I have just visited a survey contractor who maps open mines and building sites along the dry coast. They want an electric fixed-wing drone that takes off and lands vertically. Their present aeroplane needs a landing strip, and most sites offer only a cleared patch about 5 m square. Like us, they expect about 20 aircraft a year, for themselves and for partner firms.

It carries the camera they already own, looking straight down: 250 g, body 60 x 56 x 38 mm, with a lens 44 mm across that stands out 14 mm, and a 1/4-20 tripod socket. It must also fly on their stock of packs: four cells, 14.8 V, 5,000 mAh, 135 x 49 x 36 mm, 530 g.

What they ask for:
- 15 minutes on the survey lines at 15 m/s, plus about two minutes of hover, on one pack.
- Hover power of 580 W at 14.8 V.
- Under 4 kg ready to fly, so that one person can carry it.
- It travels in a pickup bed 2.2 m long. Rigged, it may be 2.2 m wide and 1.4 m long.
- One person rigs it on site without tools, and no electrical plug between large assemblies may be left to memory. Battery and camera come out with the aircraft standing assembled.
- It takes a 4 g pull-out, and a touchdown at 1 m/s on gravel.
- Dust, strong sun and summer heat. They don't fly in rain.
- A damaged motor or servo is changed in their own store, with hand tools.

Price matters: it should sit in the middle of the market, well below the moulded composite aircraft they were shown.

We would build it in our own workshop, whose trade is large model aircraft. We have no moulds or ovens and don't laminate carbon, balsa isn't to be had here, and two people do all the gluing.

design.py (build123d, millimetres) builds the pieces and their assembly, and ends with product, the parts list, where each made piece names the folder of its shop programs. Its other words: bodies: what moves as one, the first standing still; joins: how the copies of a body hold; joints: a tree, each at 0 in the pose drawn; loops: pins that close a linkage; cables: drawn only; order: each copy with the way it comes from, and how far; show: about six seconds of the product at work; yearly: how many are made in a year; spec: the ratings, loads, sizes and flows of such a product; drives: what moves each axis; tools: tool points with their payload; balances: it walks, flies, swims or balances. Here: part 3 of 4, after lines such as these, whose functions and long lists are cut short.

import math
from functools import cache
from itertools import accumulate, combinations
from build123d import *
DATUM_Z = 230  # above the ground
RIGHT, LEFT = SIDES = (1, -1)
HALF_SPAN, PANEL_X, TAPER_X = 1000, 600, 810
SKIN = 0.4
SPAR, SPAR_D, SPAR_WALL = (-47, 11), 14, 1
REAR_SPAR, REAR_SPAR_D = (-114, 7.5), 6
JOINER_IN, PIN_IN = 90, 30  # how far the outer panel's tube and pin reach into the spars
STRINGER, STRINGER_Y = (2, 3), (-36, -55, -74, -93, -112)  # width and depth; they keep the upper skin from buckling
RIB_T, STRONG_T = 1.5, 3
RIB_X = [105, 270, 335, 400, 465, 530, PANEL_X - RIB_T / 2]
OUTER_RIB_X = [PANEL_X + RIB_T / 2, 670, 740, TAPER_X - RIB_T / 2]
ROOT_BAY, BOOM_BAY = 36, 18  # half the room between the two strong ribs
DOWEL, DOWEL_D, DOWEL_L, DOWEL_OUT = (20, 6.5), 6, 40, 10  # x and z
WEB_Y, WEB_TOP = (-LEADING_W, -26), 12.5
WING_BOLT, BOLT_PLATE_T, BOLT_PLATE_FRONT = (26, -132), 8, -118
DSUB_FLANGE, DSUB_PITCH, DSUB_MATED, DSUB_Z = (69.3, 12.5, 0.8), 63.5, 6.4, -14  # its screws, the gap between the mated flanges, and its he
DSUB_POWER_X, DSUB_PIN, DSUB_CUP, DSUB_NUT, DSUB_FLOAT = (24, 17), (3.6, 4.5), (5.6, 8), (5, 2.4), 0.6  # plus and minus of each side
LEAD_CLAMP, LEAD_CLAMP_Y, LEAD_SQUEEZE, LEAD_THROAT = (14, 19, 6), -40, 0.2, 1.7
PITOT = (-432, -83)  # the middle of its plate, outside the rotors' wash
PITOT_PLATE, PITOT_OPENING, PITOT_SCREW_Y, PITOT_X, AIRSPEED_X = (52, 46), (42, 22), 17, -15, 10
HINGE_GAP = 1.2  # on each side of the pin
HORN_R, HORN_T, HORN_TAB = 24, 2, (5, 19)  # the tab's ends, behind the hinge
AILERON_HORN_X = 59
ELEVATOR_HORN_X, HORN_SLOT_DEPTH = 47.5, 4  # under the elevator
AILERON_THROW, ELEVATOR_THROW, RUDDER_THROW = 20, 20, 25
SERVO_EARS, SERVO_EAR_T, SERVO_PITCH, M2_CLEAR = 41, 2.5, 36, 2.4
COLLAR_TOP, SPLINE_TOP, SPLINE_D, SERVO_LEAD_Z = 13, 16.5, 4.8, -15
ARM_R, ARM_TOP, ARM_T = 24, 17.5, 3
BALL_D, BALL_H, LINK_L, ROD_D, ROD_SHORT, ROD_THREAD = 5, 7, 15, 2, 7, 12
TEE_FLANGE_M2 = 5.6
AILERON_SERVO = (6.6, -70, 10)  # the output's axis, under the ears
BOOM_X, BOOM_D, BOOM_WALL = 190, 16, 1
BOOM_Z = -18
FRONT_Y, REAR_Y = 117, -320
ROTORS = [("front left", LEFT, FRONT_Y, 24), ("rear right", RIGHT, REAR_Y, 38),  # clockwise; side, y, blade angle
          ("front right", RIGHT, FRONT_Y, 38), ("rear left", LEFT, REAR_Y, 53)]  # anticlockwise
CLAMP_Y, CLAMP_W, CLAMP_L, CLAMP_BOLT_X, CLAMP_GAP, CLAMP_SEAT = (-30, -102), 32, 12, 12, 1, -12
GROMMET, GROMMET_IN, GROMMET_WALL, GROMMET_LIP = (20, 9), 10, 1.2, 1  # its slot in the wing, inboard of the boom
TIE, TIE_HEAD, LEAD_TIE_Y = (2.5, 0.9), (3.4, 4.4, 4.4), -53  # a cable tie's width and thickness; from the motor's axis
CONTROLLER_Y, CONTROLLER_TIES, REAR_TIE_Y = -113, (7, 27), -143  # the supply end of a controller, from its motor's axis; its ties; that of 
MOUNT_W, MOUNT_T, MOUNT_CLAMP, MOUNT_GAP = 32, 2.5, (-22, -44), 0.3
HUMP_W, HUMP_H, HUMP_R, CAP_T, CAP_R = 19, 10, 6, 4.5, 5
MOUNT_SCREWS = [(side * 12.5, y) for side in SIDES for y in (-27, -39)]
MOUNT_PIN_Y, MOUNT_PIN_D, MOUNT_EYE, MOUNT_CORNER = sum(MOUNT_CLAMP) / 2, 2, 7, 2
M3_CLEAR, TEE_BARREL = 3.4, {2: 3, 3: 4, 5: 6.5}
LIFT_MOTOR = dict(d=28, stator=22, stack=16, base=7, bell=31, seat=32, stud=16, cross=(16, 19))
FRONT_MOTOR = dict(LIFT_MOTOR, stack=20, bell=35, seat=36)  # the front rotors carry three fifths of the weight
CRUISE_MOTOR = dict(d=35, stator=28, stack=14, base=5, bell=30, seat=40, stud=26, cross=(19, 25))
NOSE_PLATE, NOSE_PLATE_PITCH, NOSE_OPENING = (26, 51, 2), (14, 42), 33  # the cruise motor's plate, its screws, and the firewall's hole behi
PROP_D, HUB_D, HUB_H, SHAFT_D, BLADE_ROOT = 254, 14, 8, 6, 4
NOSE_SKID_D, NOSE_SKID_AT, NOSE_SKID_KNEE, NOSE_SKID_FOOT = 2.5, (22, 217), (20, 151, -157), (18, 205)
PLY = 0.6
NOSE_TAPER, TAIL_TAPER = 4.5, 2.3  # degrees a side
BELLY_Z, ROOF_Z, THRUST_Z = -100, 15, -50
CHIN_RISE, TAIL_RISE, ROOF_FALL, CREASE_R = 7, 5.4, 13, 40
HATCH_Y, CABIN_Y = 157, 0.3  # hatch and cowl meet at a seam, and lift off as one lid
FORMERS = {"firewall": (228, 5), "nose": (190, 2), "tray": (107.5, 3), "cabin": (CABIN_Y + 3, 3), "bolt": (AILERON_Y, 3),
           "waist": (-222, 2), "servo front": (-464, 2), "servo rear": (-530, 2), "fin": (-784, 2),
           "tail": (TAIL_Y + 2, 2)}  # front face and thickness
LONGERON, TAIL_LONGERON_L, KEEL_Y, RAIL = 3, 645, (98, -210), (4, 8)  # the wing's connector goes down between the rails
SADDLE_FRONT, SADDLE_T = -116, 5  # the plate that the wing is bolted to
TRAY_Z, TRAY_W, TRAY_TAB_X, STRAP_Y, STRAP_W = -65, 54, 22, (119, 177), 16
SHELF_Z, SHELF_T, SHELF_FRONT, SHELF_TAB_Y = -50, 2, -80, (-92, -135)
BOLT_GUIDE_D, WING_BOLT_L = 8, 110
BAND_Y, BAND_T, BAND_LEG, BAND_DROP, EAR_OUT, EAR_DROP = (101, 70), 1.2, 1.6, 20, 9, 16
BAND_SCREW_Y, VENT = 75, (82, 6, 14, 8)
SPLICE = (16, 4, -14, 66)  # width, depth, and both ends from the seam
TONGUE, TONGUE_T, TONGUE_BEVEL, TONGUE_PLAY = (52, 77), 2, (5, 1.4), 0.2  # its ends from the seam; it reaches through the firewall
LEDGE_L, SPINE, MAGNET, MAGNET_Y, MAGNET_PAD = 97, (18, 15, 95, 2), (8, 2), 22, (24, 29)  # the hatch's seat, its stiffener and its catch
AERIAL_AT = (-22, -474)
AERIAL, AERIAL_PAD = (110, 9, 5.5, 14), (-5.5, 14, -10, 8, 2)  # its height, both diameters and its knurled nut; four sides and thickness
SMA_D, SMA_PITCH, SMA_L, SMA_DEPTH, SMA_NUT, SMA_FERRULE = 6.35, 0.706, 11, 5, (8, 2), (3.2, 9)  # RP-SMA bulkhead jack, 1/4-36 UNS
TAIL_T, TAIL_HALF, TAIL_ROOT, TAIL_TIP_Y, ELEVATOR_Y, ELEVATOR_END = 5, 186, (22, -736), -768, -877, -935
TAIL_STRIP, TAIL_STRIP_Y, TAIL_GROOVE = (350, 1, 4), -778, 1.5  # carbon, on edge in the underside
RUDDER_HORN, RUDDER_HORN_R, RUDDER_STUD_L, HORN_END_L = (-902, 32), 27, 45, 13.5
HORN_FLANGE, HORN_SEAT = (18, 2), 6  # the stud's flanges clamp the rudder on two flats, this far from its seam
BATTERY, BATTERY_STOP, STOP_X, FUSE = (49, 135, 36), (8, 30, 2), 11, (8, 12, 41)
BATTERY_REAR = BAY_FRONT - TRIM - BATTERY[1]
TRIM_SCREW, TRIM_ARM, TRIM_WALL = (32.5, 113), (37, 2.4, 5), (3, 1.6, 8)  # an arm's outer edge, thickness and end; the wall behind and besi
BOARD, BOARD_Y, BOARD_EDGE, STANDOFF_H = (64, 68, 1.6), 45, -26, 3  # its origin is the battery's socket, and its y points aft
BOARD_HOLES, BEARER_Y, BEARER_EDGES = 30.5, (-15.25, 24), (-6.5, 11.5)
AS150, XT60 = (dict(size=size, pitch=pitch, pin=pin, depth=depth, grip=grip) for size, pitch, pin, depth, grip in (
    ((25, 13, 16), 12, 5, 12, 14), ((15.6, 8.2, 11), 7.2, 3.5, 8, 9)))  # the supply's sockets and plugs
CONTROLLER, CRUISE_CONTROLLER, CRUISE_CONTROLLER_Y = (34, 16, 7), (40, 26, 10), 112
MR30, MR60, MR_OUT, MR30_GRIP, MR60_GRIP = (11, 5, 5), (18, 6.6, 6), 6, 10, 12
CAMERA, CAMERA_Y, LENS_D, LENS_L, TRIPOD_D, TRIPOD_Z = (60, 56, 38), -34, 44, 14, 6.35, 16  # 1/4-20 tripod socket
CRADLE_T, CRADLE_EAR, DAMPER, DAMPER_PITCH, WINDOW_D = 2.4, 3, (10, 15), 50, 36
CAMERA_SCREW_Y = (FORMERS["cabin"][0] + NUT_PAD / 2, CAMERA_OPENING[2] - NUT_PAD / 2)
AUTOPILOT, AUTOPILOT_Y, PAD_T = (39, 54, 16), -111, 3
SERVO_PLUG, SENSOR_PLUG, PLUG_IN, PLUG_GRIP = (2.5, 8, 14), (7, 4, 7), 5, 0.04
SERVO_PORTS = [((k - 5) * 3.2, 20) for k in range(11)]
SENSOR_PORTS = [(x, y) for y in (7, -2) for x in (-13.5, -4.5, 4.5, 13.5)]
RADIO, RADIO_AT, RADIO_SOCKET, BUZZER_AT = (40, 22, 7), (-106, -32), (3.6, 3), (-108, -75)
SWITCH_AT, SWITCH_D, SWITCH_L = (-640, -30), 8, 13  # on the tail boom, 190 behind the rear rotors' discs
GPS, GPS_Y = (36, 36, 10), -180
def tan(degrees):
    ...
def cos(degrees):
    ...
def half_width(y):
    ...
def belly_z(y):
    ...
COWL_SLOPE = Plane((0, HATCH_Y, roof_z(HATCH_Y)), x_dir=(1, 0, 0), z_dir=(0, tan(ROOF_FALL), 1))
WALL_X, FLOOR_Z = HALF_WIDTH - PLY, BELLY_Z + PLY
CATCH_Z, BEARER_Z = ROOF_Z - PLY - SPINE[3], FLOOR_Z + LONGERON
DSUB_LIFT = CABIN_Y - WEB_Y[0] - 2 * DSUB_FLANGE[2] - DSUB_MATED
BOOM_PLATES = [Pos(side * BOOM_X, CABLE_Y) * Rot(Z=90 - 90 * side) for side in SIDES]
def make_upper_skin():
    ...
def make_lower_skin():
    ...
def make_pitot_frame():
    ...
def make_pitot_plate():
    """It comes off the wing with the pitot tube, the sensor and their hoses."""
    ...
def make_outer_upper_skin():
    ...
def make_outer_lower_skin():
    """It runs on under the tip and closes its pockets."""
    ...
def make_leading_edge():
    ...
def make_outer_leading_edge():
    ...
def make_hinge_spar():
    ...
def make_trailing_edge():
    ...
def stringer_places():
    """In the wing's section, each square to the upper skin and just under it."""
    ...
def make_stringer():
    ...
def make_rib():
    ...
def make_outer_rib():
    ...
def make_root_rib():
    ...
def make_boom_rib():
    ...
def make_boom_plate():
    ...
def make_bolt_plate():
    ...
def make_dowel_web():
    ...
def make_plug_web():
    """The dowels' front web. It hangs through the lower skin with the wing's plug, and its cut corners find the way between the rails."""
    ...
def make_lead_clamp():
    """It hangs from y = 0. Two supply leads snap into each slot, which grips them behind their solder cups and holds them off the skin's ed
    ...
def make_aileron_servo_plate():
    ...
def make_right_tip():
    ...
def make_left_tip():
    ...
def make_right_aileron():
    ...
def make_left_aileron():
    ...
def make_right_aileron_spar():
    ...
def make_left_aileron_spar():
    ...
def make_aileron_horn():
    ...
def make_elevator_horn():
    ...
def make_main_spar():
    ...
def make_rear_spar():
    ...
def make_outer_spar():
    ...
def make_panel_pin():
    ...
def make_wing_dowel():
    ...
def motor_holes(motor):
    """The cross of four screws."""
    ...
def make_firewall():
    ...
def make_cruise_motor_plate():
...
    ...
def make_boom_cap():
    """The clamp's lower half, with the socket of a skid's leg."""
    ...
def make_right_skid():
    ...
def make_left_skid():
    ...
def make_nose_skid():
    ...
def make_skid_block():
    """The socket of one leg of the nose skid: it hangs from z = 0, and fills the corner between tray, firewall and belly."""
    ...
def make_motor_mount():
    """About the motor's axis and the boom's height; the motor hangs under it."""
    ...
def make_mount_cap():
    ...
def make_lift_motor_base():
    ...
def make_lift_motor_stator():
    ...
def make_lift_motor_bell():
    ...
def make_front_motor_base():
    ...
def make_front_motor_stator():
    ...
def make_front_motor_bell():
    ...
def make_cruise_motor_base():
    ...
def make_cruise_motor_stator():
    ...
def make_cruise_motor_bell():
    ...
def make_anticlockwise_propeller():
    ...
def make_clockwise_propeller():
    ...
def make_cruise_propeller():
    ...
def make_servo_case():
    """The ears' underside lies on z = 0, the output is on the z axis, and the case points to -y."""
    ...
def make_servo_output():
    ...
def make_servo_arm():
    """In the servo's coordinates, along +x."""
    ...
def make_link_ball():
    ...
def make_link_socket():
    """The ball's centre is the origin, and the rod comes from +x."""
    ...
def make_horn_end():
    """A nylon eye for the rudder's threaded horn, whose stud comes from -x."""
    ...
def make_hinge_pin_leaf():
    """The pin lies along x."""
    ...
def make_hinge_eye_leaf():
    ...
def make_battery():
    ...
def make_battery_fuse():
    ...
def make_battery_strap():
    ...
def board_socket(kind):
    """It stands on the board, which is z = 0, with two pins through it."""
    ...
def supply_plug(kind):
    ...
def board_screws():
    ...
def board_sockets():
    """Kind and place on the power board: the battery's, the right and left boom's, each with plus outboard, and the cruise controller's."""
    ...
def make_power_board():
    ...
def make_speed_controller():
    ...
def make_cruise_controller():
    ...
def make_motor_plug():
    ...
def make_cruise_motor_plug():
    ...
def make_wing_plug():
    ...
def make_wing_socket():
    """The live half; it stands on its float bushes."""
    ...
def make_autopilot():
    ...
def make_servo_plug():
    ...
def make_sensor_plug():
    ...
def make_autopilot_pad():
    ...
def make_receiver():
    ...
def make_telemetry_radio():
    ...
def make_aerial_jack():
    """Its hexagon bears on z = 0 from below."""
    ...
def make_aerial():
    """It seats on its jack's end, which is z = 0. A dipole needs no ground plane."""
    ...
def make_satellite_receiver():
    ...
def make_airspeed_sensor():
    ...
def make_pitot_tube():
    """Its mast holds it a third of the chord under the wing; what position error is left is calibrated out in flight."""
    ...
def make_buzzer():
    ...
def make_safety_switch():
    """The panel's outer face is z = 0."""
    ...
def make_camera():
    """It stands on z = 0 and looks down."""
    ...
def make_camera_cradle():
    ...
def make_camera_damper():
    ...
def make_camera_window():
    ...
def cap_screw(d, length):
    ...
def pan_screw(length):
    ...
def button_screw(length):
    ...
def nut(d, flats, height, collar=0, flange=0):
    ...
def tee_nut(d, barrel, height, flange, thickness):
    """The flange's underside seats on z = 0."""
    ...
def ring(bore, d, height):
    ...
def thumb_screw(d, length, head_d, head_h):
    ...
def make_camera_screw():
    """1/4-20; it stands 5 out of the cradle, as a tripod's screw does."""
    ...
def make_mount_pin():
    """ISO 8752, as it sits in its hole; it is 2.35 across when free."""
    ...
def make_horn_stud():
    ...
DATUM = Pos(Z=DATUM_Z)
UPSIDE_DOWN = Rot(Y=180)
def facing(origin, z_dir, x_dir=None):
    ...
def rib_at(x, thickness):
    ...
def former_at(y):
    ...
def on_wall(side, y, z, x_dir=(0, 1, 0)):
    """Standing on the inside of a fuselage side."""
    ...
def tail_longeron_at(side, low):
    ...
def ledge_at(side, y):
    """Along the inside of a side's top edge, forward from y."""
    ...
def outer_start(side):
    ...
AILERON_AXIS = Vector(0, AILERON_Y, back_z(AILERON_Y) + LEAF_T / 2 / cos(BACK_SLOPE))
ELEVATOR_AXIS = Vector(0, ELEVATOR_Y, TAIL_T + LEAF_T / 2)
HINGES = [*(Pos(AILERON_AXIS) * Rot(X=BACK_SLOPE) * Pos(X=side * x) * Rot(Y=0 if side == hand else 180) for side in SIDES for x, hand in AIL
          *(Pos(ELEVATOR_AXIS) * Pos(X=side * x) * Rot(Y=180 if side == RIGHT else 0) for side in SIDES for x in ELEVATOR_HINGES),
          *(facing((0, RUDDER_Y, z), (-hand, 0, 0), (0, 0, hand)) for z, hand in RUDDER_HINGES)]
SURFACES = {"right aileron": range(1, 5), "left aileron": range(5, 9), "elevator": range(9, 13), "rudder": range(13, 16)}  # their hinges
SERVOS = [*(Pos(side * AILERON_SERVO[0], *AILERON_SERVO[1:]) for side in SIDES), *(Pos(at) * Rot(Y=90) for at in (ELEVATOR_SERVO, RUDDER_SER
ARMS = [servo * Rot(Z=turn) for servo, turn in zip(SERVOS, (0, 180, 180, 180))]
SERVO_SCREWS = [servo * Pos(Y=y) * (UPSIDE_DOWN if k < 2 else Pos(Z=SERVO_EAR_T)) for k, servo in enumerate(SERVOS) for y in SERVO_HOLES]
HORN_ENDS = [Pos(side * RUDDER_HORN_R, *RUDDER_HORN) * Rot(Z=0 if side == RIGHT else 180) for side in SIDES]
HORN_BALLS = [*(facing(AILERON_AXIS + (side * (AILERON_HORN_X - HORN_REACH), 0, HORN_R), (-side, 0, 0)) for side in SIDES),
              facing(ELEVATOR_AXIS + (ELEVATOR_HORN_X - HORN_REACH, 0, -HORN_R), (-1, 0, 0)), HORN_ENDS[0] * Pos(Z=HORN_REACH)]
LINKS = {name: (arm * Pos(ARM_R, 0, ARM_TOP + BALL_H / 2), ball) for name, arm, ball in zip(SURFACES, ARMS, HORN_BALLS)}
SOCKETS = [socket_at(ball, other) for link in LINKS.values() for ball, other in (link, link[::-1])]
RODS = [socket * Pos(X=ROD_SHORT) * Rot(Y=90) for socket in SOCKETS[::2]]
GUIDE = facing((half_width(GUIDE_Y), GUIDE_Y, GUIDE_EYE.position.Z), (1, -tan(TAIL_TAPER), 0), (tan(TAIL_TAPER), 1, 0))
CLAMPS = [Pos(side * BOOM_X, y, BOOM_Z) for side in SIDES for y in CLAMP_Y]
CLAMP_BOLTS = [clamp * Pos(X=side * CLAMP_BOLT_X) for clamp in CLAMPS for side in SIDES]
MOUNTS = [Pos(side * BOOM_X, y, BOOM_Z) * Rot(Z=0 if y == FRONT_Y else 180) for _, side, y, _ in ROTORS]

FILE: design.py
LIFT_MOTORS = [mount * Pos(Z=MOUNT_GAP) * UPSIDE_DOWN for mount in MOUNTS]
LIFT_SEATS = [motor * Pos(Z=(FRONT_MOTOR if rotor[2] == FRONT_Y else LIFT_MOTOR)["seat"]) for motor, rotor in zip(LIFT_MOTORS, ROTORS)]
LIFT_PROPS = [Pos((seat * Pos(Z=HUB_H / 2)).position) * Rot(Z=rotor[3]) for seat, rotor in zip(LIFT_SEATS, ROTORS)]
LEAD_TIES = [Pos(at) * Plane.XZ.location for at in (*((mount * Pos(Y=LEAD_TIE_Y)).position for mount in MOUNTS), *((side * BOOM_X, REAR_TIE_Y, BOOM_Z) for side in SIDES))]
NOSE_MOUNT = facing((0, FORMERS["firewall"][0], THRUST_Z), (0, 1, 0), (0, 0, 1))
NOSE_MOTOR = NOSE_MOUNT * Pos(Z=NOSE_PLATE[2])
NOSE_SCREWS = [NOSE_MOTOR * hole for hole in GridLocations(*NOSE_PLATE_PITCH, 2, 2).local_locations]

TRIM_SCREWS = [Pos(side * TRIM_SCREW[0], TRIM_SCREW[1], TRAY_Z + TRIM_ARM[1]) for side in SIDES]
BOARD_AT = Pos(0, BOARD_Y, BEARER_Z + STRONG_T + STANDOFF_H) * Rot(Z=180)
BOARD_TOP = BOARD_AT * Pos(Z=BOARD[2])
STANDOFFS = [BOARD_AT * Pos(*hole, -STANDOFF_H) for hole in board_screws()]
SUPPLY_SOCKETS = [BOARD_TOP * place for _, place in board_sockets()]
SUPPLY_PLUGS = [BOARD_TOP * place * Pos(Z=kind["size"][2]) for kind, place in board_sockets()]
FUSE_AT = SUPPLY_PLUGS[0] * Pos(AS150["pitch"] / 2, 0, AS150["grip"] + 3)
WING_PLUG, WING_SOCKET = facing((0, WEB_Y[0], DSUB_Z), (0, 1, 0), (-1, 0, 0)), facing((0, CABIN_Y, DSUB_Z), (0, -1, 0), (1, 0, 0))
DSUB_SCREWS = [half * Pos(side * DSUB_PITCH / 2, 0, -STRONG_T) * UPSIDE_DOWN for half in (WING_PLUG, WING_SOCKET) for side in SIDES]
SWITCH = facing((-half_width(SWITCH_AT[0]), *SWITCH_AT), (-1, -tan(TAIL_TAPER), 0), (0, 0, 1))
AERIAL_JACK = Pos(*AERIAL_AT, -PLY - AERIAL_PAD[4])
CONTROLLERS = [*(mount * facing((0, CONTROLLER_Y, -BOOM_D / 2), (0, 0, -1), (0, 1, 0)) for mount in MOUNTS),
               facing((0, CRUISE_CONTROLLER_Y, belly_z(CRUISE_CONTROLLER_Y) + PLY / cos(CHIN_RISE)), (0, -tan(CHIN_RISE), 1), (0, 1, tan(CHIN_RISE)))]
MOTOR_PLUGS = [place * Pos(size[0] + MR_OUT, 0, size[2] / 2) * Plane.YZ.location for place, size in zip(CONTROLLERS, [CONTROLLER] * 4 + [CRUISE_CONTROLLER])]
CRADLE = Pos(0, CAMERA_Y, BELLY_Z + DAMPER[1])
AUTOPILOT_AT = Pos(0, AUTOPILOT_Y, SHELF_Z + PAD_T)
SERVO_PLUGS, SENSOR_PLUGS = ([AUTOPILOT_AT * Pos(*port, AUTOPILOT[2] - PLUG_IN) for port in ports] for ports in (SERVO_PORTS, SENSOR_PORTS))
NUT_PADS = [Pos(0, y, FLOOR_Z) for y in CAMERA_SCREW_Y]
BAND_AT = Pos(Z=ROOF_Z)
PITOT_SCREWS = [Pos(PITOT) * Pos(0, side * PITOT_SCREW_Y, -RIB_T) * UPSIDE_DOWN for side in SIDES]
TEE_NUTS = [*(bolt * Pos(Z=SKIN + STRONG_T - BOOM_Z) for bolt in CLAMP_BOLTS), *(pad * Pos(Z=STRONG_T) for pad in NUT_PADS),
            *(place * Pos(Z=-STRONG_T) * UPSIDE_DOWN for place in STANDOFFS), *(place * Pos(Z=-NOSE_PLATE[2] - FORMERS["firewall"][1]) * UPSIDE_DOWN for place in NOSE_SCREWS),
            *(place * Pos(Z=-TRIM_ARM[1] - STRONG_T) * UPSIDE_DOWN for place in TRIM_SCREWS)]
HORN_FLANGES = [facing((side * HORN_SEAT, *RUDDER_HORN), (side, 0, 0)) for side in SIDES]
SMALL_TEE_NUTS = [place * Pos(Z=-held - STRONG_T) * UPSIDE_DOWN for places, held in ((SERVO_SCREWS, SERVO_EAR_T), (PITOT_SCREWS, RIB_T + SKIN)) for place in places]


def placed(piece, *places):
    return [DATUM * place * piece for place in places]


if __name__ == "__main__":
    assembly = Compound(children=[
        DATUM * make_belly(),  # Belly-1
        DATUM * make_right_side(),  # Right side-1
        DATUM * make_left_side(),  # Left side-1
        DATUM * Pos(Z=-PLY) * make_deck(),  # Deck-1
        DATUM * COWL_SLOPE.location * Pos(Z=-PLY) * make_cowl(),  # Cowl-1
        DATUM * former_at(FORMERS["firewall"][0]) * make_firewall(),  # Firewall-1
        DATUM * former_at(FORMERS["nose"][0]) * make_nose_former(),  # Nose former-1
        DATUM * former_at(FORMERS["tray"][0]) * make_tray_former(),  # Tray former-1
        DATUM * former_at(FORMERS["cabin"][0]) * make_cabin_former(),  # Cabin former-1
        DATUM * former_at(FORMERS["bolt"][0]) * make_bolt_former(),  # Bolt former-1
        DATUM * former_at(FORMERS["waist"][0]) * make_waist_former(),  # Waist former-1
        DATUM * former_at(FORMERS["servo front"][0]) * make_front_servo_former(),  # Front servo former-1
        DATUM * former_at(FORMERS["servo rear"][0]) * make_rear_servo_former(),  # Rear servo former-1

        DATUM * former_at(FORMERS["fin"][0]) * make_fin_former(),  # Fin former-1
        DATUM * former_at(FORMERS["tail"][0]) * make_tail_former(),  # Tail former-1
        DATUM * Pos(Z=TRAY_Z - STRONG_T) * make_battery_tray(),  # Battery tray-1
        *placed(make_battery_stop(), *(Pos(side * STOP_X, 0, TRAY_Z) * former_at(FORMERS["firewall"][0] - FORMERS["firewall"][1]) for side in SIDES)),  # Battery stop
        *placed(make_board_bearer(), *(Pos(0, BOARD_Y - y, BEARER_Z) for y in BEARER_Y)),  # Board bearer
        DATUM * Pos(Z=SHELF_Z - SHELF_T) * make_avionics_shelf(),  # Avionics shelf-1
        DATUM * Pos(0, WING_BOLT[1], -SADDLE_T) * make_wing_saddle(),  # Wing saddle-1
        DATUM * SERVOS[2] * Pos(Z=-STRONG_T) * make_elevator_servo_tray(),  # Elevator servo tray-1
        DATUM * SERVOS[3] * Pos(Z=-STRONG_T) * make_rudder_servo_plate(),  # Rudder servo plate-1
        *placed(make_tail_longeron(), *(tail_longeron_at(side, low) for low in (False, True) for side in SIDES)),  # Tail longeron
        *placed(make_keel_longeron(), *(Pos(side * (WALL_X - LONGERON / 2), KEEL_Y[1], FLOOR_Z + LONGERON / 2) * Rot(Z=90) for side in SIDES)),  # Keel longeron
        *placed(make_wing_rail(), *(Pos(side * (WALL_X - RAIL[0] / 2), SADDLE_FRONT, -RAIL[1] / 2) * Rot(Z=90) for side in SIDES)),  # Wing rail
        *placed(make_nut_pad(), *NUT_PADS),  # Nut pad
        *placed(make_bolt_guide(), *(Pos(side * WING_BOLT[0], WING_BOLT[1], FLOOR_Z) for side in SIDES)),  # Bolt guide
        *placed(make_hatch_ledge(), *(ledge_at(side, y) for side in SIDES for y in (FORMERS["cabin"][0], FORMERS["tray"][0]))),  # Hatch ledge
        DATUM * Pos(Z=CATCH_Z - STRONG_T) * make_magnet_pad(),  # Magnet pad-1
        *placed(ring(0, *MAGNET), *(Pos(0, MAGNET_Y, z) for z in (CATCH_Z - MAGNET[1], CATCH_Z))),  # Hatch magnet
        DATUM * Pos(Z=CATCH_Z) * make_hatch_spine(),  # Hatch spine-1
        DATUM * make_hatch(),  # Hatch-1
        DATUM * COWL_SLOPE.location * Pos(Z=-PLY - SPLICE[1] / 2) * Rot(Z=90) * make_hatch_splice(),  # Hatch splice-1
        DATUM * COWL_SLOPE.location * Pos(Z=-PLY - SPLICE[1] - TONGUE_T) * make_hatch_tongue(),  # Hatch tongue-1
        DATUM * BAND_AT * make_hatch_band(),  # Hatch band-1
        DATUM * BAND_AT * Pos(0, BAND_SCREW_Y, BAND_T) * button_screw(10),  # Band screw-1
        DATUM * Pos(0, BAND_SCREW_Y, CATCH_Z) * UPSIDE_DOWN * nut(3, 5.5, 2.4, 1.6),  # Band nut-1

        DATUM * Pos(-PANEL_X, *SPAR) * make_main_spar(),  # Main spar-1
        DATUM * Pos(-PANEL_X, *REAR_SPAR) * make_rear_spar(),  # Rear spar-1
        *placed(make_root_rib(), *(rib_at(side * (ROOT_BAY + STRONG_T / 2), STRONG_T) for side in SIDES)),  # Root rib
        *placed(make_boom_rib(), *(rib_at(side * (BOOM_X + way * (BOOM_BAY + STRONG_T / 2)), STRONG_T) for side in SIDES for way in SIDES)),  # Boom rib
        *placed(make_rib(), *(rib_at(side * x, RIB_T) for side in SIDES for x in RIB_X)),  # Rib
        *placed(make_stringer(), *(Pos(X=x) * Plane.YZ.location * place * Plane.YZ.location.inverse() for x in (ROOT_BAY + STRONG_T, -PANEL_X) for place in stringer_places())),  # Stringer
        DATUM * former_at(WEB_Y[0]) * make_plug_web(),  # Plug web-1
        DATUM * former_at(WEB_Y[1]) * make_dowel_web(),  # Dowel web-1
        DATUM * WING_PLUG * make_wing_plug(),  # Wing plug-1
        DATUM * WING_SOCKET * make_wing_socket(),  # Wing socket-1
        *placed(button_screw(6), *DSUB_SCREWS),  # Connector screw
        *placed(make_lead_clamp(), *(Pos(X=side * sum(DSUB_POWER_X) / 2) * former_at(LEAD_CLAMP_Y) for side in SIDES)),  # Lead clamp
        DATUM * Pos(0, AILERON_SERVO[1], AILERON_SERVO[2] + SERVO_EAR_T) * make_aileron_servo_plate(),  # Aileron servo plate-1
        DATUM * Pos(0, WING_BOLT[1], SKIN) * make_bolt_plate(),  # Bolt plate-1
        *placed(make_boom_plate(), *(place * Pos(Z=SKIN) for place in BOOM_PLATES)),  # Boom plate
        *placed(tee_nut(3, TEE_BARREL[3], 3.6, 10, 0.8), *TEE_NUTS),  # Tee nut M3
        *placed(tee_nut(5, TEE_BARREL[5], 8, 17, 1.2), *(Pos(side * WING_BOLT[0], WING_BOLT[1], SKIN + BOLT_PLATE_T) for side in SIDES)),  # Tee nut M5
        DATUM * make_leading_edge(),  # Leading edge-1
        DATUM * make_hinge_spar(),  # Hinge spar-1
        DATUM * make_lower_skin(),  # Lower skin-1
        DATUM * make_upper_skin(),  # Upper skin-1
        *placed(make_wing_dowel(), *(Pos(side * DOWEL[0], DOWEL_OUT, DOWEL[1]) * Rot(X=90) for side in SIDES)),  # Wing dowel
        *placed(thumb_screw(5, WING_BOLT_L, 16, 6), *(Pos(side * WING_BOLT[0], WING_BOLT[1], BELLY_Z) * UPSIDE_DOWN for side in SIDES)),  # Wing bolt
        *placed(make_outer_spar(), *(Pos(side * (PANEL_X - JOINER_IN), *SPAR) * Rot(Z=90 - 90 * side) for side in SIDES)),  # Outer spar
        *placed(make_panel_pin(), *(Pos(side * (PANEL_X - PIN_IN), *REAR_SPAR) * Rot(Z=90 - 90 * side) for side in SIDES)),  # Panel pin
        *placed(make_outer_rib(), *(rib_at(side * x, RIB_T) for side in SIDES for x in OUTER_RIB_X)),  # Outer rib
        *placed(make_outer_leading_edge(), *map(outer_start, SIDES)),  # Outer leading edge
        *placed(make_trailing_edge(), *map(outer_start, SIDES)),  # Trailing edge
        *placed(make_outer_upper_skin(), *map(outer_start, SIDES)),  # Outer upper skin
        *placed(make_outer_lower_skin(), Pos(X=PANEL_X), Pos(-PANEL_X, 0, SKIN) * UPSIDE_DOWN),  # Outer lower skin
        DATUM * Pos(X=TAPER_X) * make_right_tip(),  # Right tip-1
        DATUM * Pos(X=-TAPER_X) * make_left_tip(),  # Left tip-1
        DATUM * make_right_aileron(),  # Right aileron-1
        DATUM * make_left_aileron(),  # Left aileron-1
        DATUM * make_right_aileron_spar(),  # Right aileron spar-1
        DATUM * make_left_aileron_spar(),  # Left aileron spar-1
        *placed(make_aileron_horn(), *(Pos(AILERON_AXIS) * rib_at(side * AILERON_HORN_X, HORN_T) for side in SIDES)),  # Aileron horn

        DATUM * make_tailplane(),  # Tailplane-1
        DATUM * Pos(Y=TAIL_STRIP_Y) * make_tail_strip(),  # Tail strip-1
        DATUM * Pos(-TAIL_HALF, ELEVATOR_Y + HINGE_GAP + TAIL_T / 2, TAIL_T / 2) * make_tail_spar(),  # Tail spar-1
        DATUM * Pos(Y=ELEVATOR_Y) * make_elevator(),  # Elevator-1
        DATUM * Pos(Y=ELEVATOR_Y) * make_elevator_spar(),  # Elevator spar-1
        DATUM * facing(ELEVATOR_AXIS + (ELEVATOR_HORN_X + HORN_T / 2, 0, 0), (-1, 0, 0), (0, 1, 0)) * make_elevator_horn(),  # Elevator horn-1
        DATUM * Plane.YZ.location * make_right_fin_half(),  # Right fin half-1
        DATUM * Plane.YZ.location * Rot(X=180) * make_left_fin_half(),  # Left fin half-1
        DATUM * Plane.YZ.location * make_right_rudder_half(),  # Right rudder half-1
        DATUM * Plane.YZ.location * Rot(X=180) * make_left_rudder_half(),  # Left rudder half-1
        DATUM * Pos(RUDDER_STUD_L / 2, *RUDDER_HORN) * Rot(Y=90) * make_horn_stud(),  # Horn stud-1
        *placed(make_horn_end(), *HORN_ENDS),  # Horn end
        *placed(ring(3.2, *HORN_FLANGE), *HORN_FLANGES),  # Horn flange
        *placed(nut(3, 5.5, 1.5), *(flange * Pos(Z=HORN_FLANGE[1]) for flange in HORN_FLANGES), *(end * Pos(X=-HORN_END_L) * Rot(Y=-90) for end in HORN_ENDS)),  # Stud nut
        *placed(make_hinge_pin_leaf(), *HINGES),  # Hinge pin leaf
        *placed(make_hinge_eye_leaf(), *HINGES),  # Hinge eye leaf

        *placed(make_servo_case(), *SERVOS),  # Servo case
        *placed(make_servo_output(), *SERVOS),  # Servo output
        *placed(make_servo_arm(), *ARMS),  # Servo arm
        *placed(pan_screw(4), *(arm * Pos(Z=ARM_TOP) for arm in ARMS)),  # Arm screw
        *placed(pan_screw(6), *SERVO_SCREWS),  # Servo screw
        *placed(tee_nut(2, TEE_BARREL[2], 3.4, TEE_FLANGE_M2, 0.5), *SMALL_TEE_NUTS),  # Tee nut M2
        *placed(make_link_ball(), *(ball for link in LINKS.values() for ball in link)),  # Link ball
        *placed(make_link_socket(), *SOCKETS),  # Link socket
        *placed(cap_screw(2, 10), *(ball * Pos(Z=BALL_H / 2) for ball, _ in LINKS.values())),  # Arm link screw
        *placed(cap_screw(2, 12), *(ball * Pos(Z=BALL_H / 2) for ball in HORN_BALLS)),  # Horn link screw
        *placed(nut(2, 4, 1.6, 0.6), *(ball * Pos(Z=-BALL_H / 2 - HORN_T) * UPSIDE_DOWN for ball in HORN_BALLS)),  # Horn nut
        *placed(nut(2, 4, 1.6), *(socket * Pos(X=LINK_L) * Rot(Y=90) for socket in SOCKETS)),  # Rod nut
        *placed(make_aileron_rod(), *RODS[:2]),  # Aileron rod
        DATUM * RODS[2] * make_elevator_rod(),  # Elevator rod-1
        DATUM * RODS[3] * make_rudder_rod(),  # Rudder rod-1
        DATUM * GUIDE * make_rod_guide(),  # Rod guide-1

        *placed(make_boom(), *(Pos(side * BOOM_X, REAR_Y - MOUNT_CLAMP[0], BOOM_Z) * Rot(Z=90) for side in SIDES)),  # Boom
        *placed(make_boom_grommet(), *(place * Pos(X=-GROMMET_IN) for place in BOOM_PLATES)),  # Boom grommet
        *placed(make_lead_tie(), *LEAD_TIES),  # Lead tie
        *placed(make_controller_tie(), *(mount * former_at(CONTROLLER_Y + y) for mount in MOUNTS for y in CONTROLLER_TIES)),  # Controller tie
        *placed(make_boom_saddle(), *CLAMPS),  # Boom saddle
        *placed(make_boom_cap(), *CLAMPS),  # Boom cap
        *placed(cap_screw(3, 35), *(bolt * Pos(Z=CLAMP_SEAT) * UPSIDE_DOWN for bolt in CLAMP_BOLTS)),  # Clamp screw
        DATUM * Pos(X=BOOM_X) * make_right_skid(),  # Right skid-1
        DATUM * Pos(X=-BOOM_X) * make_left_skid(),  # Left skid-1
        DATUM * make_nose_skid(),  # Nose skid-1
        *placed(make_skid_block(), *(Pos(side * NOSE_SKID_AT[0], NOSE_SKID_AT[1], TRAY_Z - STRONG_T) for side in SIDES)),  # Skid block
        *placed(make_motor_mount(), *MOUNTS),  # Motor mount
        *placed(make_mount_cap(), *(mount * UPSIDE_DOWN for mount in MOUNTS)),  # Mount cap
        *placed(cap_screw(3, 8), *(mount * Pos(*hole, MOUNT_GAP + MOUNT_T) for mount in MOUNTS for hole in MOUNT_SCREWS)),  # Mount screw
        *placed(make_mount_pin(), *(mount * Pos(0, MOUNT_PIN_Y, HUMP_H - 4) for mount in MOUNTS)),  # Mount pin
        *placed(make_front_motor_base(), *LIFT_MOTORS[::2]),  # Front motor base
        *placed(make_front_motor_stator(), *LIFT_MOTORS[::2]),  # Front motor stator
        *placed(make_front_motor_bell(), *LIFT_MOTORS[::2]),  # Front motor bell
        *placed(make_lift_motor_base(), *LIFT_MOTORS[1::2]),  # Lift motor base
        *placed(make_lift_motor_stator(), *LIFT_MOTORS[1::2]),  # Lift motor stator
        *placed(make_lift_motor_bell(), *LIFT_MOTORS[1::2]),  # Lift motor bell
        *placed(button_screw(6), *(motor * Pos(hole) * Pos(Z=-MOUNT_T) * UPSIDE_DOWN for motor in LIFT_MOTORS for hole in motor_holes(LIFT_MOTOR))),  # Lift motor screw
        *placed(make_clockwise_propeller(), *LIFT_PROPS[:2]),  # Clockwise propeller
        *placed(make_anticlockwise_propeller(), *LIFT_PROPS[2:]),  # Anticlockwise propeller
        DATUM * NOSE_MOTOR * make_cruise_motor_base(),  # Cruise motor base-1
        DATUM * NOSE_MOTOR * make_cruise_motor_stator(),  # Cruise motor stator-1
        DATUM * NOSE_MOTOR * make_cruise_motor_bell(),  # Cruise motor bell-1
        DATUM * NOSE_MOUNT * make_cruise_motor_plate(),  # Cruise motor plate-1
        *placed(button_screw(6), *(NOSE_MOUNT * Pos(hole) * UPSIDE_DOWN for hole in motor_holes(CRUISE_MOTOR))),  # Cruise motor screw
        *placed(cap_screw(3, 8), *NOSE_SCREWS),  # Firewall screw
        DATUM * NOSE_MOTOR * Pos(Z=CRUISE_MOTOR["seat"] + HUB_H / 2) * make_cruise_propeller(),  # Cruise propeller-1
        *placed(nut(6, 10, 4.5, 1.5, 12), *(seat * Pos(Z=HUB_H) for seat in LIFT_SEATS), NOSE_MOTOR * Pos(Z=CRUISE_MOTOR["seat"] + HUB_H)),  # Propeller nut

        DATUM * Pos(0, BATTERY_REAR + BATTERY[1] / 2, TRAY_Z) * make_battery(),  # Battery-1
        DATUM * Pos(0, BATTERY_REAR, TRAY_Z) * make_trim_stop(),  # Trim stop-1
        *placed(ring(3.2, 7, 0.5), *TRIM_SCREWS),  # Trim washer
        *placed(button_screw(8), *(place * Pos(Z=0.5) for place in TRIM_SCREWS)),  # Trim screw
        *placed(make_battery_strap(), *(Pos(0, y, TRAY_Z) for y in STRAP_Y)),  # Battery strap
        DATUM * BOARD_AT * make_power_board(),  # Power board-1
        DATUM * SUPPLY_SOCKETS[0] * board_socket(AS150),  # Battery socket-1
        DATUM * SUPPLY_PLUGS[0] * supply_plug(AS150),  # Battery plug-1
        *placed(board_socket(XT60), *SUPPLY_SOCKETS[1:3]),  # Lift supply socket
        *placed(supply_plug(XT60), *SUPPLY_PLUGS[1:3]),  # Lift supply plug
        DATUM * SUPPLY_SOCKETS[3] * board_socket(XT60),  # Cruise supply socket-1
        DATUM * SUPPLY_PLUGS[3] * supply_plug(XT60),  # Cruise supply plug-1
        DATUM * FUSE_AT * make_battery_fuse(),  # Battery fuse-1
        *placed(ring(3.2, 6, STANDOFF_H), *STANDOFFS),  # Standoff
        *placed(button_screw(10), *(place * Pos(Z=STANDOFF_H + BOARD[2]) for place in STANDOFFS)),  # Board screw
        *placed(make_speed_controller(), *CONTROLLERS[:4]),  # Speed controller
        DATUM * CONTROLLERS[4] * make_cruise_controller(),  # Cruise controller-1
        *placed(make_motor_plug(), *MOTOR_PLUGS[:4]),  # Motor plug
        DATUM * MOTOR_PLUGS[4] * make_cruise_motor_plug(),  # Cruise motor plug-1
        DATUM * AUTOPILOT_AT * Pos(Z=-PAD_T) * make_autopilot_pad(),  # Autopilot pad-1
        DATUM * AUTOPILOT_AT * make_autopilot(),  # Autopilot-1
        *placed(make_servo_plug(), *SERVO_PLUGS),  # Servo plug
        *placed(make_sensor_plug(), *SENSOR_PLUGS),  # Sensor plug
        DATUM * on_wall(RIGHT, *RADIO_AT) * make_receiver(),  # Receiver-1
        DATUM * on_wall(LEFT, *RADIO_AT) * make_telemetry_radio(),  # Telemetry radio-1
        DATUM * AERIAL_JACK * make_aerial_pad(),  # Aerial pad-1
        DATUM * AERIAL_JACK * make_aerial_jack(),  # Aerial jack-1
        DATUM * Pos(AERIAL_AT) * nut(SMA_D, *SMA_NUT),  # Aerial nut-1
        DATUM * AERIAL_JACK * Pos(Z=SMA_L) * make_aerial(),  # Aerial-1
        DATUM * on_wall(RIGHT, *BUZZER_AT) * make_buzzer(),  # Buzzer-1
        DATUM * SWITCH * make_safety_switch(),  # Safety switch-1
        DATUM * SWITCH * Pos(Z=-PLY) * UPSIDE_DOWN * nut(SWITCH_D, 11, 2),  # Switch nut-1
        DATUM * Pos(0, GPS_Y, -PLY) * UPSIDE_DOWN * make_satellite_receiver(),  # Satellite receiver-1
        DATUM * Pos(PITOT) * Pos(Z=SKIN) * make_pitot_frame(),  # Pitot frame-1
        DATUM * Pos(PITOT) * Pos(Z=-RIB_T) * make_pitot_plate(),  # Pitot plate-1
        *placed(pan_screw(6), *PITOT_SCREWS),  # Pitot screw
        DATUM * Pos(PITOT) * Pos(X=AIRSPEED_X) * make_airspeed_sensor(),  # Airspeed sensor-1
        DATUM * Pos(PITOT) * Pos(PITOT_X, 0, -RIB_T) * make_pitot_tube(),  # Pitot tube-1
        DATUM * Pos(Z=BELLY_Z - RIB_T) * make_camera_hatch(),  # Camera hatch-1
        *placed(thumb_screw(3, 6, 12, 5), *(Pos(0, y, BELLY_Z - RIB_T) * UPSIDE_DOWN for y in CAMERA_SCREW_Y)),  # Camera hatch screw
        DATUM * Pos(0, CAMERA_Y, BELLY_Z) * make_camera_window(),  # Camera window-1
        *placed(make_camera_damper(), *(Pos(0, CAMERA_Y, BELLY_Z) * corner for corner in GridLocations(DAMPER_PITCH, DAMPER_PITCH, 2, 2).local_locations)),  # Camera damper
        DATUM * CRADLE * make_camera_cradle(),  # Camera cradle-1
        DATUM * CRADLE * Pos(Z=CRADLE_T) * make_camera(),  # Camera-1
        DATUM * CRADLE * Pos(0, -CAMERA[1] / 2 - CRADLE_EAR, CRADLE_T + TRIPOD_Z) * Rot(X=90) * make_camera_screw(),  # Camera screw-1
    ])


# ---------------------------------------------------------------- the product

RED, BLACK, GREY, WHITE = "#b8100c paint", "#171818 paint", "#454546 paint", "white plastic"
CARBON = {"material": "carbon fibre", "finish": "#141414 plastic"}
UP, DOWN, FORE, AFT = [0, 0, 1], [0, 0, -1], [0, 1, 0], [0, -1, 0]


def across(side):
    return [side, 0, 0]


def world(point):
    point = point.position if isinstance(point, Location) else Vector(point)
    return [round(v, 3) for v in point + (0, 0, DATUM_Z)]


def way(vector):
    return [round(v, 5) for v in vector.normalized()]


def copies(name, *numbers):
    return [f"{name}-{k}" for k in numbers]


def first(name, count, skip=0):
    return copies(name, *range(skip + 1, skip + count + 1))


def made(material, finish, *names, **more):
    return {name: {"folder": name.lower().replace(" ", "_"), "material": material, "finish": finish, **more} for name in names}


def bought(name, material, finish, grams, *threads):
    return {"bought": name, "material": material, "finish": finish, "grams": grams, **({"threads": list(threads)} if threads else {})}


def thread(male, d, pitch, start, end):
    return {"male": male, "d": d, "pitch": pitch, "from": list(start), "to": list(end)}


def motor_pieces(title, name, motor, grams):
    holes = (thread(False, 3, 0.5, hole, hole + (0, 0, motor["base"])) for hole in motor_holes(motor))
    stud = thread(True, SHAFT_D, 1, (0, 0, motor["seat"]), (0, 0, motor["seat"] + motor["stud"]))
    return {f"{title} base": bought(name, "aluminium 7075", "black anodised", grams[0], *holes),
            f"{title} stator": bought(name, "copper on silicon steel", "copper", grams[1]),
            f"{title} bell": bought(name, "aluminium and steel", "black anodised", grams[2], stud)}


def rod_piece(name, link):
    length = (link[1].position - link[0].position).length - 2 * ROD_SHORT
    return made("stainless steel 304", "stainless steel", name, threads=[thread(True, ROD_D, 0.4, (0, 0, z), (0, 0, z + ROD_THREAD)) for z in (0, length - ROD_THREAD)])


SERVO = "hobby servo 17 g, metal gears, 5 V, 0.3 N m, 60 deg in 0.12 s"
BALL_LINK, HINGE = "ball link M2, ball 5, nylon socket", "pinned flag hinge, nylon, leaves 13 x 30"
PIECES = {
    **made("plywood", BLACK, "Belly", "Right side", "Left side", "Deck", "Cowl", "Hatch", "Firewall", "Cabin former", "Tail former",
           "Aileron servo plate", "Aileron horn", "Elevator horn", "Camera hatch"),
    **made("plywood", "plywood", "Nose former", "Tray former", "Bolt former", "Waist former", "Front servo former", "Rear servo former", "Fin former", "Avionics shelf",
           "Wing saddle", "Battery tray", "Elevator servo tray", "Rudder servo plate", "Nut pad", "Root rib", "Boom rib", "Rib", "Outer rib", "Plug web", "Dowel web",
           "Bolt plate", "Boom plate", "Pitot frame", "Battery stop", "Board bearer", "Hatch spine", "Magnet pad", "Aerial pad"),
    **made("plywood", RED, "Upper skin", "Lower skin", "Outer upper skin", "Outer lower skin", "Pitot plate"),
    **made("cedar", "cedar", "Tail longeron", "Keel longeron", "Wing rail", "Hatch ledge", "Hatch splice", "Hatch tongue", "Stringer"),
    **made("cedar", RED, "Hinge spar", "Trailing edge", "Right aileron spar", "Left aileron spar"),

    **made("cedar", GREY, "Tail spar", "Elevator spar"),
    **made("foam", RED, "Leading edge", "Outer leading edge", "Right tip", "Left tip", "Right aileron", "Left aileron", "Right fin half", "Left fin half",
           "Right rudder half", "Left rudder half"),
    **made("foam", GREY, "Tailplane", "Elevator"),
    **made("foam", "dark grey plastic", "Autopilot pad"),  # soft damping foam, taped on both faces
    **made("acrylic", "clear", "Camera window"),
    **made("ASA", "#171818 plastic", "Hatch band", "Rod guide", "Boom saddle", "Boom cap", "Camera cradle", "Lead clamp", "Trim stop", "Skid block"),
    **made("aluminium 6061-T6", "#6f8a7c anodised", "Motor mount"),
    **made("aluminium 6061-T6", "#6f8a7c anodised", "Mount cap", threads=[thread(False, 3, 0.5, (*hole, MOUNT_GAP), (*hole, MOUNT_GAP + CAP_T)) for hole in MOUNT_SCREWS]),
    **made("aluminium 6061-T6", "black anodised", "Cruise motor plate"),
    **made("spring steel", "black paint", "Right skid", "Left skid", "Nose skid"),
    **made("FR4", "green", "Power board"),
    **rod_piece("Aileron rod", LINKS["right aileron"]), **rod_piece("Elevator rod", LINKS["elevator"]), **rod_piece("Rudder rod", LINKS["rudder"]),
    "Main spar": {"bought": "carbon fibre tube 14 x 12, 1200 long", **CARBON, "grams": 76},
    "Rear spar": {"bought": "carbon fibre tube 6 x 4, 1200 long", **CARBON, "grams": 29},
    "Outer spar": {"bought": "telescoping carbon fibre tube 11.8 x 10.8, ground outside, 300 long", **CARBON, "grams": 8.3},
    "Panel pin": {"bought": "carbon fibre rod 3.8, ground, 105 long", **CARBON, "grams": 1.8},
    "Bolt guide": {"bought": "carbon fibre tube 8 x 6, 94.4 long", **CARBON, "grams": 3.2},
    "Hatch magnet": bought("neodymium disc magnet 8 x 2, N42, 9 N", "neodymium", "nickel", 0.75),
    "Horn flange": bought("nylon horn flange 18 x 2, bore 3.2", "PA6", WHITE, 0.55),
    "Boom": {"bought": "carbon fibre tube 16 x 14, 393 long, cut and drilled to order", **CARBON, "grams": 28},
    "Tail strip": {"bought": "carbon fibre strip 4 x 1, 350 long", **CARBON, "grams": 2.2},
    "Boom grommet": bought("oval grommet for a slot 20 x 9 in a 3.4 panel", "rubber EPDM", "black rubber", 0.4),
    **{name: bought("cable tie 2.5 x 100, weatherproof, cut off at its lock", "PA6", "black plastic", 0.25) for name in ("Lead tie", "Controller tie")},
    **{f"Wing {half}": bought(f"combination D-sub 21WA4 {name}, 4 power contacts 40 A and 17 signal contacts 5 A, gold, 500 matings, M3 clinch nuts", "steel shell, PBT and brass", "nickel", grams,
                              *(thread(False, 3, 0.5, (side * DSUB_PITCH / 2, 0, 0), (side * DSUB_PITCH / 2, 0, lift + DSUB_FLANGE[2] + DSUB_NUT[1])) for side in SIDES))
       for half, name, lift, grams in (("plug", "plug", 0, 18), ("socket", "socket on float bushes for blind mating", DSUB_LIFT, 20))},
    "Mount pin": bought("slotted spring pin ISO 8752 2 x 4", "stainless spring steel 301", "stainless steel", 0.06),
    "Tee nut M2": bought("tee nut M2 x 3.4, round base for bonding, steel", "mild steel", "zinc steel", 0.2, thread(False, 2, 0.4, (0, 0, -2.9), (0, 0, 0.5))),
    "Wing dowel": bought("wood dowel 6 x 40, beech, smooth", "beech", "beech", 0.8),
    "Tee nut M3": bought("tee nut M3 x 3.6, round base for bonding, steel", "mild steel", "zinc steel", 0.6, thread(False, 3, 0.5, (0, 0, -2.8), (0, 0, 0.8))),
    "Tee nut M5": bought("tee nut M5 x 8, round base for bonding, steel", "mild steel", "zinc steel", 2.9, thread(False, 5, 0.8, (0, 0, -6.8), (0, 0, 1.2))),
    "Wing bolt": bought("knurled nylon thumb screw M5 x 110, head 16", "PA6", "black plastic", 3.6, thread(True, 5, 0.8, (0, 0, 30 - WING_BOLT_L), (0, 0, -WING_BOLT_L))),
    "Camera hatch screw": bought("knurled thumb screw M3 x 6, head 12", "aluminium 6061", "black anodised", 1.4, thread(True, 3, 0.5, (0, 0, 0), (0, 0, -6))),
    "Hinge pin leaf": bought(HINGE, "PA6", WHITE, 0.35),
    "Hinge eye leaf": bought(HINGE, "PA6", WHITE, 0.3),
    "Servo case": bought(SERVO, "PA6-GF30", "black plastic", 16),
    "Servo output": bought(SERVO, "brass", "brass", 1, thread(False, 2, 0.4, (0, 0, SPLINE_TOP), (0, 0, SPLINE_TOP - 4.5))),
    "Servo arm": bought("servo arm 24, 21-tooth spline, tapped M2", "aluminium 6061", "black anodised", 1.4, thread(False, 2, 0.4, (ARM_R, 0, ARM_TOP), (ARM_R, 0, ARM_TOP - ARM_T))),
    "Link ball": bought(BALL_LINK, "brass", "brass", 0.4),
    "Link socket": bought(BALL_LINK, "PA6", "#d8d8d0 plastic", 0.2, thread(False, 2, 0.4, (ROD_SHORT - 1, 0, 0), (LINK_L, 0, 0))),
    "Horn stud": {"bought": f"ROD M3x{RUDDER_STUD_L}", "finish": "blackened steel"},
    "Horn end": bought("nylon horn eye M3", "PA6", WHITE, 0.4, thread(False, 3, 0.5, (-HORN_END_L, 0, 0), (-4, 0, 0))),
    **motor_pieces("Lift motor", "brushless outrunner motor 2216, 880 KV, 14.8 V, 340 W peak, propeller stud M6", LIFT_MOTOR, (10, 31, 29)),
    **motor_pieces("Front motor", "brushless outrunner motor 2220, 950 KV, 14.8 V, 445 W peak, propeller stud M6", FRONT_MOTOR, (10.5, 39, 34.5)),
    **motor_pieces("Cruise motor", "brushless outrunner motor 2814, 900 KV, 14.8 V, 450 W peak, propeller stud M6", CRUISE_MOTOR, (16, 46, 48)),
    "Clockwise propeller": bought("propeller 10 x 4.5, clockwise, bore 6", "carbon-filled nylon", "#101012 plastic", 11),
    "Anticlockwise propeller": bought("propeller 10 x 4.5, anticlockwise, bore 6", "carbon-filled nylon", "#101012 plastic", 11),
    "Cruise propeller": bought("propeller 10 x 5, thin electric, bore 6", "glass-filled nylon", "#101012 plastic", 12),
    "Propeller nut": bought("flanged lock nut M6, aluminium, nylon insert", "aluminium 7075", "black anodised", 1.1, thread(False, 6, 1, (0, 0, 0), (0, 0, 6))),
    "Battery": bought("lithium polymer pack 4S, 14.8 V, 5000 mAh, 150 A, with balance lead", "lithium polymer cells in shrink sleeve", "#1d4fa0 plastic", 530),
    "Battery fuse": bought("MIDI fuse 150 A, 32 V, soldered into the plus lead, in shrink sleeve", "copper in a nylon body", "red plastic", 5),
    "Battery strap": bought("hook-and-loop battery strap 16 x 240, rubber-faced", "fabric", "black fabric", 3),
    "Battery socket": bought("AS150U socket for boards, 70 A, 150 A peak", "PA6 and brass", "black plastic", 10),
    "Battery plug": bought("AS150U anti-spark plug, 70 A, 150 A peak", "PA6 and brass", "black plastic", 12),
    **{f"{name} supply socket": bought("XT60 socket for boards, 30 A, 60 A peak", "PA6 and brass", "yellow plastic", 3.3) for name in ("Lift", "Cruise")},
    **{f"{name} supply plug": bought("XT60 plug, 30 A, 60 A peak", "PA6 and brass", "yellow plastic", 3.4) for name in ("Lift", "Cruise")},
    "Speed controller": bought("brushless speed controller 40 A, 2S to 6S, slim arm type, with adjustable current limit, capacitor and MR30 socket", "board in shrink sleeve", "black plastic", 12),
    "Cruise controller": bought("brushless speed controller 50 A, 2S to 6S, with MR60 socket", "board in shrink sleeve", "#202838 plastic", 26),
    "Motor plug": bought("MR30 three-pole plug, 15 A, 30 A peak", "PA6 and brass", "black plastic", 1.2),
    "Cruise motor plug": bought("MR60 three-pole plug, 30 A, 60 A peak", "PA6 and brass", "yellow plastic", 4),
    "Standoff": bought("aluminium round spacer M3 x 3, plain, outside 6", "aluminium 6061", "aluminium", 0.2),
    "Autopilot": bought("autopilot with inertial unit and barometer, 5 V 2.5 W, 11 servo ports on two separate rails", "board in a plastic case", "#3a3d42 plastic", 36),
    "Servo plug": bought("servo plug, three-pole, keyed", "PA6", "black plastic", 0.3),
    "Sensor plug": bought("JST-GH plug", "PA6", WHITE, 0.1),
    "Receiver": bought("radio control receiver 2.4 GHz, 5 V 0.5 W", "board in a plastic case", "#303030 plastic", 8),
    "Telemetry radio": bought("telemetry radio 915 MHz, 5 V 0.6 W, MMCX socket", "board in a plastic case", "#303030 plastic", 10),
    "Aerial": bought("flexible dipole aerial 915 MHz, 2 dBi, 110 long, RP-SMA", "TPE over copper", "black rubber", 7, thread(False, SMA_D, SMA_PITCH, (0, 0, -SMA_DEPTH), (0, 0, 0))),
    "Aerial jack": bought("RP-SMA bulkhead jack for RG178", "brass", "brass", 2.4, thread(True, SMA_D, SMA_PITCH, (0, 0, 0), (0, 0, SMA_L))),
    "Aerial nut": bought("SMA panel nut 1/4-36", "brass", "blackened steel", 0.4, thread(False, SMA_D, SMA_PITCH, (0, 0, 0), (0, 0, SMA_NUT[1]))),
    "Satellite receiver": bought("satellite receiver with compass, 5 V 0.3 W", "board with a ceramic aerial", "#c8b89a plastic", 16),
    "Airspeed sensor": bought("differential pressure sensor, I2C, 5 V 0.02 W", "board with a plastic sensor", "#2a6040 plastic", 3.5),
    "Pitot tube": bought("pitot-static tube on a mast", "aluminium 6061", "aluminium", 5),
    "Buzzer": bought("buzzer 5 V 0.15 W", "ABS", "black plastic", 2),
    "Safety switch": bought("safety push button with lamp, 5 V, bush M8 x 0.75", "PA6", "red plastic", 2, thread(True, SWITCH_D, 0.75, (0, 0, 0), (0, 0, -8))),
    "Switch nut": bought("panel nut M8 x 0.75", "brass", "nickel", 0.9, thread(False, SWITCH_D, 0.75, (0, 0, 0), (0, 0, 2))),
    "Camera": bought("survey camera 24 MP with its own cell, 1/4-20 socket", "magnesium case", "#2b2b2d paint", 250,
                     thread(False, TRIPOD_D, 1.27, (0, -CAMERA[1] / 2, TRIPOD_Z), (0, 6.5 - CAMERA[1] / 2, TRIPOD_Z))),
    "Camera screw": bought("knurled thumb screw 1/4-20 x 8, head 14", "aluminium 6061", "black anodised", 3.5, thread(True, TRIPOD_D, 1.27, (0, 0, 0), (0, 0, -8))),
    "Camera damper": bought("rubber damper 10 x 15, self-adhesive", "rubber NR", "black rubber", 0.9),
    # Screws without a lock nut go in with a threadlocker that is safe on plastics, except the thumb screws of wing and camera, which are undone in the field.
    # Tightened to 0.05 N m on the rudder's flanges, 0.1 N m in the boom clamps, trim stop and wing connector, 0.2 N m in the mounts' clamps, and 0.6 N m in the motors.
    **{name: {"bought": size, "finish": "blackened steel"} for name, size in {
        "Band screw": "ISO7380 M3x10", "Arm screw": "ISO7045 M2x4", "Arm link screw": "ISO4762 M2x10", "Horn link screw": "ISO4762 M2x12", "Horn nut": "ISO10511 M2",
        "Clamp screw": "ISO4762 M3x35", "Mount screw": "ISO4762 M3x8", "Lift motor screw": "ISO7380 M3x6", "Board screw": "ISO7380 M3x10",
        "Cruise motor screw": "ISO7380 M3x6", "Firewall screw": "ISO4762 M3x8", "Connector screw": "ISO7380 M3x6", "Trim screw": "ISO7380 M3x8"}.items()},
    **{name: {"bought": size} for name, size in {
        "Band nut": "ISO10511 M3", "Rod nut": "ISO4032 M2", "Stud nut": "ISO4035 M3", "Servo screw": "ISO7045 M2x6", "Pitot screw": "ISO7045 M2x6", "Trim washer": "ISO7089 M3"}.items()},
}

MOTORS = [[f"{'Front' if rotor[2] == FRONT_Y else 'Lift'} motor {part}-{k // 2 + 1}" for part in ("base", "stator", "bell")] for k, rotor in enumerate(ROTORS)]
RATINGS = {FRONT_Y: (0.225, 0.3, 10900, 16.8), REAR_Y: (0.18, 0.25, 10000, 14)}  # N m rated and peak, and at the peak rpm and newtons of thrust, all without the controllers' current limits
PROPELLERS = [*first("Clockwise propeller", 2), *first("Anticlockwise propeller", 2)]
ROD_COPIES = [*first("Aileron rod", 2), "Elevator rod-1", "Rudder rod-1"]
SURFACE_PIECES = [["Right aileron-1", "Right aileron spar-1", "Aileron horn-1"], ["Left aileron-1", "Left aileron spar-1", "Aileron horn-2"], ["Elevator-1", "Elevator spar-1", "Elevator horn-1"],
                  ["Right rudder half-1", "Left rudder half-1", "Horn stud-1", *first("Horn flange", 2), *first("Horn end", 2), *first("Stud nut", 4)]]
BODIES = {"airframe": [],
          "cruise rotor": ["Cruise motor bell-1", "Cruise propeller-1", "Propeller nut-5"],
          **{f"{rotor[0]} rotor": [MOTORS[k - 1][2], PROPELLERS[k - 1], f"Propeller nut-{k}"] for k, rotor in enumerate(ROTORS, 1)}}
JOINTS = [{"name": "cruise rotor", "type": "hinge", "on": "airframe", "moves": "cruise rotor", "at": world(NOSE_MOTOR), "axis": FORE},
          *({"name": f"{rotor[0]} rotor", "type": "hinge", "on": "airframe", "moves": f"{rotor[0]} rotor", "at": world(motor), "axis": DOWN if k < 2 else UP}
            for k, (rotor, motor) in enumerate(zip(ROTORS, LIFT_MOTORS)))]
DRIVES = [{"joint": "cruise rotor", "by": ["Cruise motor stator-1", "Cruise motor bell-1"], "rated": 0.3, "peak": 0.35, "speed": 10500 * 6},
          *({"joint": f"{rotor[0]} rotor", "by": motor[1:], "rated": rated, "peak": peak, "speed": rpm * 6}
            for rotor, motor in zip(ROTORS, MOTORS) for rated, peak, rpm, _ in [RATINGS[rotor[2]]])]
LOOPS = []
# A servo's output turns 60 degrees either way; its hinge has no range here, since the link and the surface's range limit it
for k, (name, throw) in enumerate(zip(SURFACES, (AILERON_THROW, AILERON_THROW, ELEVATOR_THROW, RUDDER_THROW)), 1):
    BODIES[name] = [*SURFACE_PIECES[k - 1], *copies("Hinge eye leaf", *SURFACES[name]), f"Link ball-{2 * k}", f"Horn link screw-{k}", f"Horn nut-{k}"]
    BODIES[f"{name} arm"] = [f"Servo output-{k}", f"Servo arm-{k}", f"Arm screw-{k}", f"Link ball-{2 * k - 1}", f"Arm link screw-{k}"]
    BODIES[f"{name} rod"] = [ROD_COPIES[k - 1], *copies("Link socket", 2 * k - 1, 2 * k), *copies("Rod nut", 2 * k - 1, 2 * k)]
    JOINTS += [{"name": name, "type": "hinge", "on": "airframe", "moves": name, "at": world(HINGES[SURFACES[name][1] - 1]), "axis": UP if name == "rudder" else across(RIGHT), "range": [-throw, throw]},
               {"name": f"{name} servo", "type": "hinge", "on": "airframe", "moves": f"{name} arm", "at": world(SERVOS[k - 1] * Pos(Z=COLLAR_TOP)), "axis": way(SERVOS[k - 1].z_axis.direction)},
               {"name": f"{name} link", "type": "ball", "on": f"{name} arm", "moves": f"{name} rod", "at": world(LINKS[name][0]), "axis": way(SOCKETS[2 * k - 2].x_axis.direction)}]
    LOOPS.append({"between": [f"{name} rod", name], "type": "ball", "at": world(LINKS[name][1])})
    DRIVES.append({"joint": name, "by": [f"Servo case-{k}", f"Servo output-{k}"], "rated": 0.1, "peak": 0.3, "speed": 410 if name == "rudder" else 470})  # 500 at the servo


def joined(how, pieces, *others):
    pieces = [pieces] if isinstance(pieces, str) else pieces
    return [[piece, other, how] for piece in pieces for other in others]


def paired(how, pieces, others):
    return [[piece, other, how] for piece, other in zip(pieces, others)]


FUSELAGE_SIDES = ["Right side-1", "Left side-1"]
BULKHEADS = ["Firewall-1", "Nose former-1", "Tray former-1", "Cabin former-1", "Bolt former-1", "Waist former-1", "Front servo former-1", "Rear servo former-1", "Fin former-1", "Tail former-1"]
CENTRE_RIBS = [*first("Root rib", 2), *first("Boom rib", 4), *first("Rib", 2 * len(RIB_X))]
TIPS, FIN_HALVES, RUDDER_HALVES = ["Right tip-1", "Left tip-1"], ["Right fin half-1", "Left fin half-1"], SURFACE_PIECES[3][:2]
ROTOR_BOOMS = ["Boom-1" if side == RIGHT else "Boom-2" for _, side, _, _ in ROTORS]
SKIDS, WEBS = ["Right skid-1", "Left skid-1"], ["Plug web-1", "Dowel web-1"]
BOARD_SOCKETS, BOARD_PLUGS = ([f"Battery {half}-1", *first(f"Lift supply {half}", 2), f"Cruise supply {half}-1"] for half in ("socket", "plug"))
# The cruise controller, radios, sensors, buzzer, autopilot and dampers are "glued" with double-sided foam tape, and peel off
# Plugs are "pressed" by their sprung contacts and latches, and pull out; a servo arm sits on a spline under its screw
# The battery straps are "tied" by their hooks and loops
JOINS = [
    *joined("glue", [*BULKHEADS, "Avionics shelf-1", "Wing saddle-1", "Belly-1", "Deck-1"], *FUSELAGE_SIDES),
    *joined("glue", "Battery tray-1", *BULKHEADS[:3], *FUSELAGE_SIDES), *joined("glue", "Bolt former-1", "Avionics shelf-1", "Wing saddle-1", "Deck-1"),
    *joined("glue", "Elevator servo tray-1", *BULKHEADS[6:8]), *joined("glue", BULKHEADS[2:5], "Belly-1"), *joined("glue", BULKHEADS[5:], "Deck-1"),
    *(join for name in ("Keel longeron", "Wing rail") for join in paired("glue", first(name, 2), FUSELAGE_SIDES)),
    *joined("glue", first("Hatch ledge", 2), "Right side-1"), *joined("glue", first("Hatch ledge", 2, 2), "Left side-1"),
    *joined("glue", first("Board bearer", 2), *FUSELAGE_SIDES, *first("Keel longeron", 2)), *joined("glue", first("Nut pad", 2), *first("Keel longeron", 2)),
    *joined("glue", first("Bolt guide", 2), "Avionics shelf-1", "Wing saddle-1", "Belly-1"),
    *joined("glue", first("Skid block", 2), "Firewall-1", "Battery tray-1", "Belly-1", "Nose skid-1"),
    *paired("glue", first("Tail longeron", 4), FUSELAGE_SIDES * 2), *joined("glue", first("Tail longeron", 2), "Deck-1"),
    *joined("glue", [*first("Tail longeron", 2, 2), *first("Keel longeron", 2), *first("Nut pad", 2), "Cruise controller-1"], "Belly-1"),
    *joined("glue", first("Battery stop", 2), "Firewall-1", "Battery tray-1"),
    *joined("glue", "Hatch splice-1", "Hatch-1", "Cowl-1", "Hatch tongue-1"), ["Hatch spine-1", "Hatch-1", "glue"],
    ["Magnet pad-1", "Cabin former-1", "glue"], ["Rod guide-1", "Right side-1", "glue"],
    *paired("glue", first("Hatch magnet", 2), ["Magnet pad-1", "Hatch spine-1"]), [*first("Hatch magnet", 2), "magnet"],

    *joined("glue", CENTRE_RIBS, "Main spar-1", "Rear spar-1", "Leading edge-1", "Hinge spar-1", "Lower skin-1", "Upper skin-1"),
    *joined("glue", ["Leading edge-1", "Hinge spar-1"], "Lower skin-1", "Upper skin-1"),
    *(join for k in (0, 1) for join in joined("glue", first("Stringer", len(STRINGER_Y), len(STRINGER_Y) * k),
                                              "Upper skin-1", *first("Boom rib", 2, 2 * k), *first("Rib", len(RIB_X), len(RIB_X) * k))),
    *joined("glue", [*WEBS, "Aileron servo plate-1", "Bolt plate-1"], *first("Root rib", 2)),
    *joined("glue", first("Wing dowel", 2), *WEBS), ["Plug web-1", "Leading edge-1", "glue"], ["Wing plug-1", "Wing socket-1", "press"],
    *joined("glue", [*WEBS, *first("Boom plate", 2), *first("Lead clamp", 2), "Bolt plate-1", "Pitot frame-1"], "Lower skin-1"),
    *joined("glue", ["Airspeed sensor-1", "Pitot tube-1"], "Pitot plate-1"),
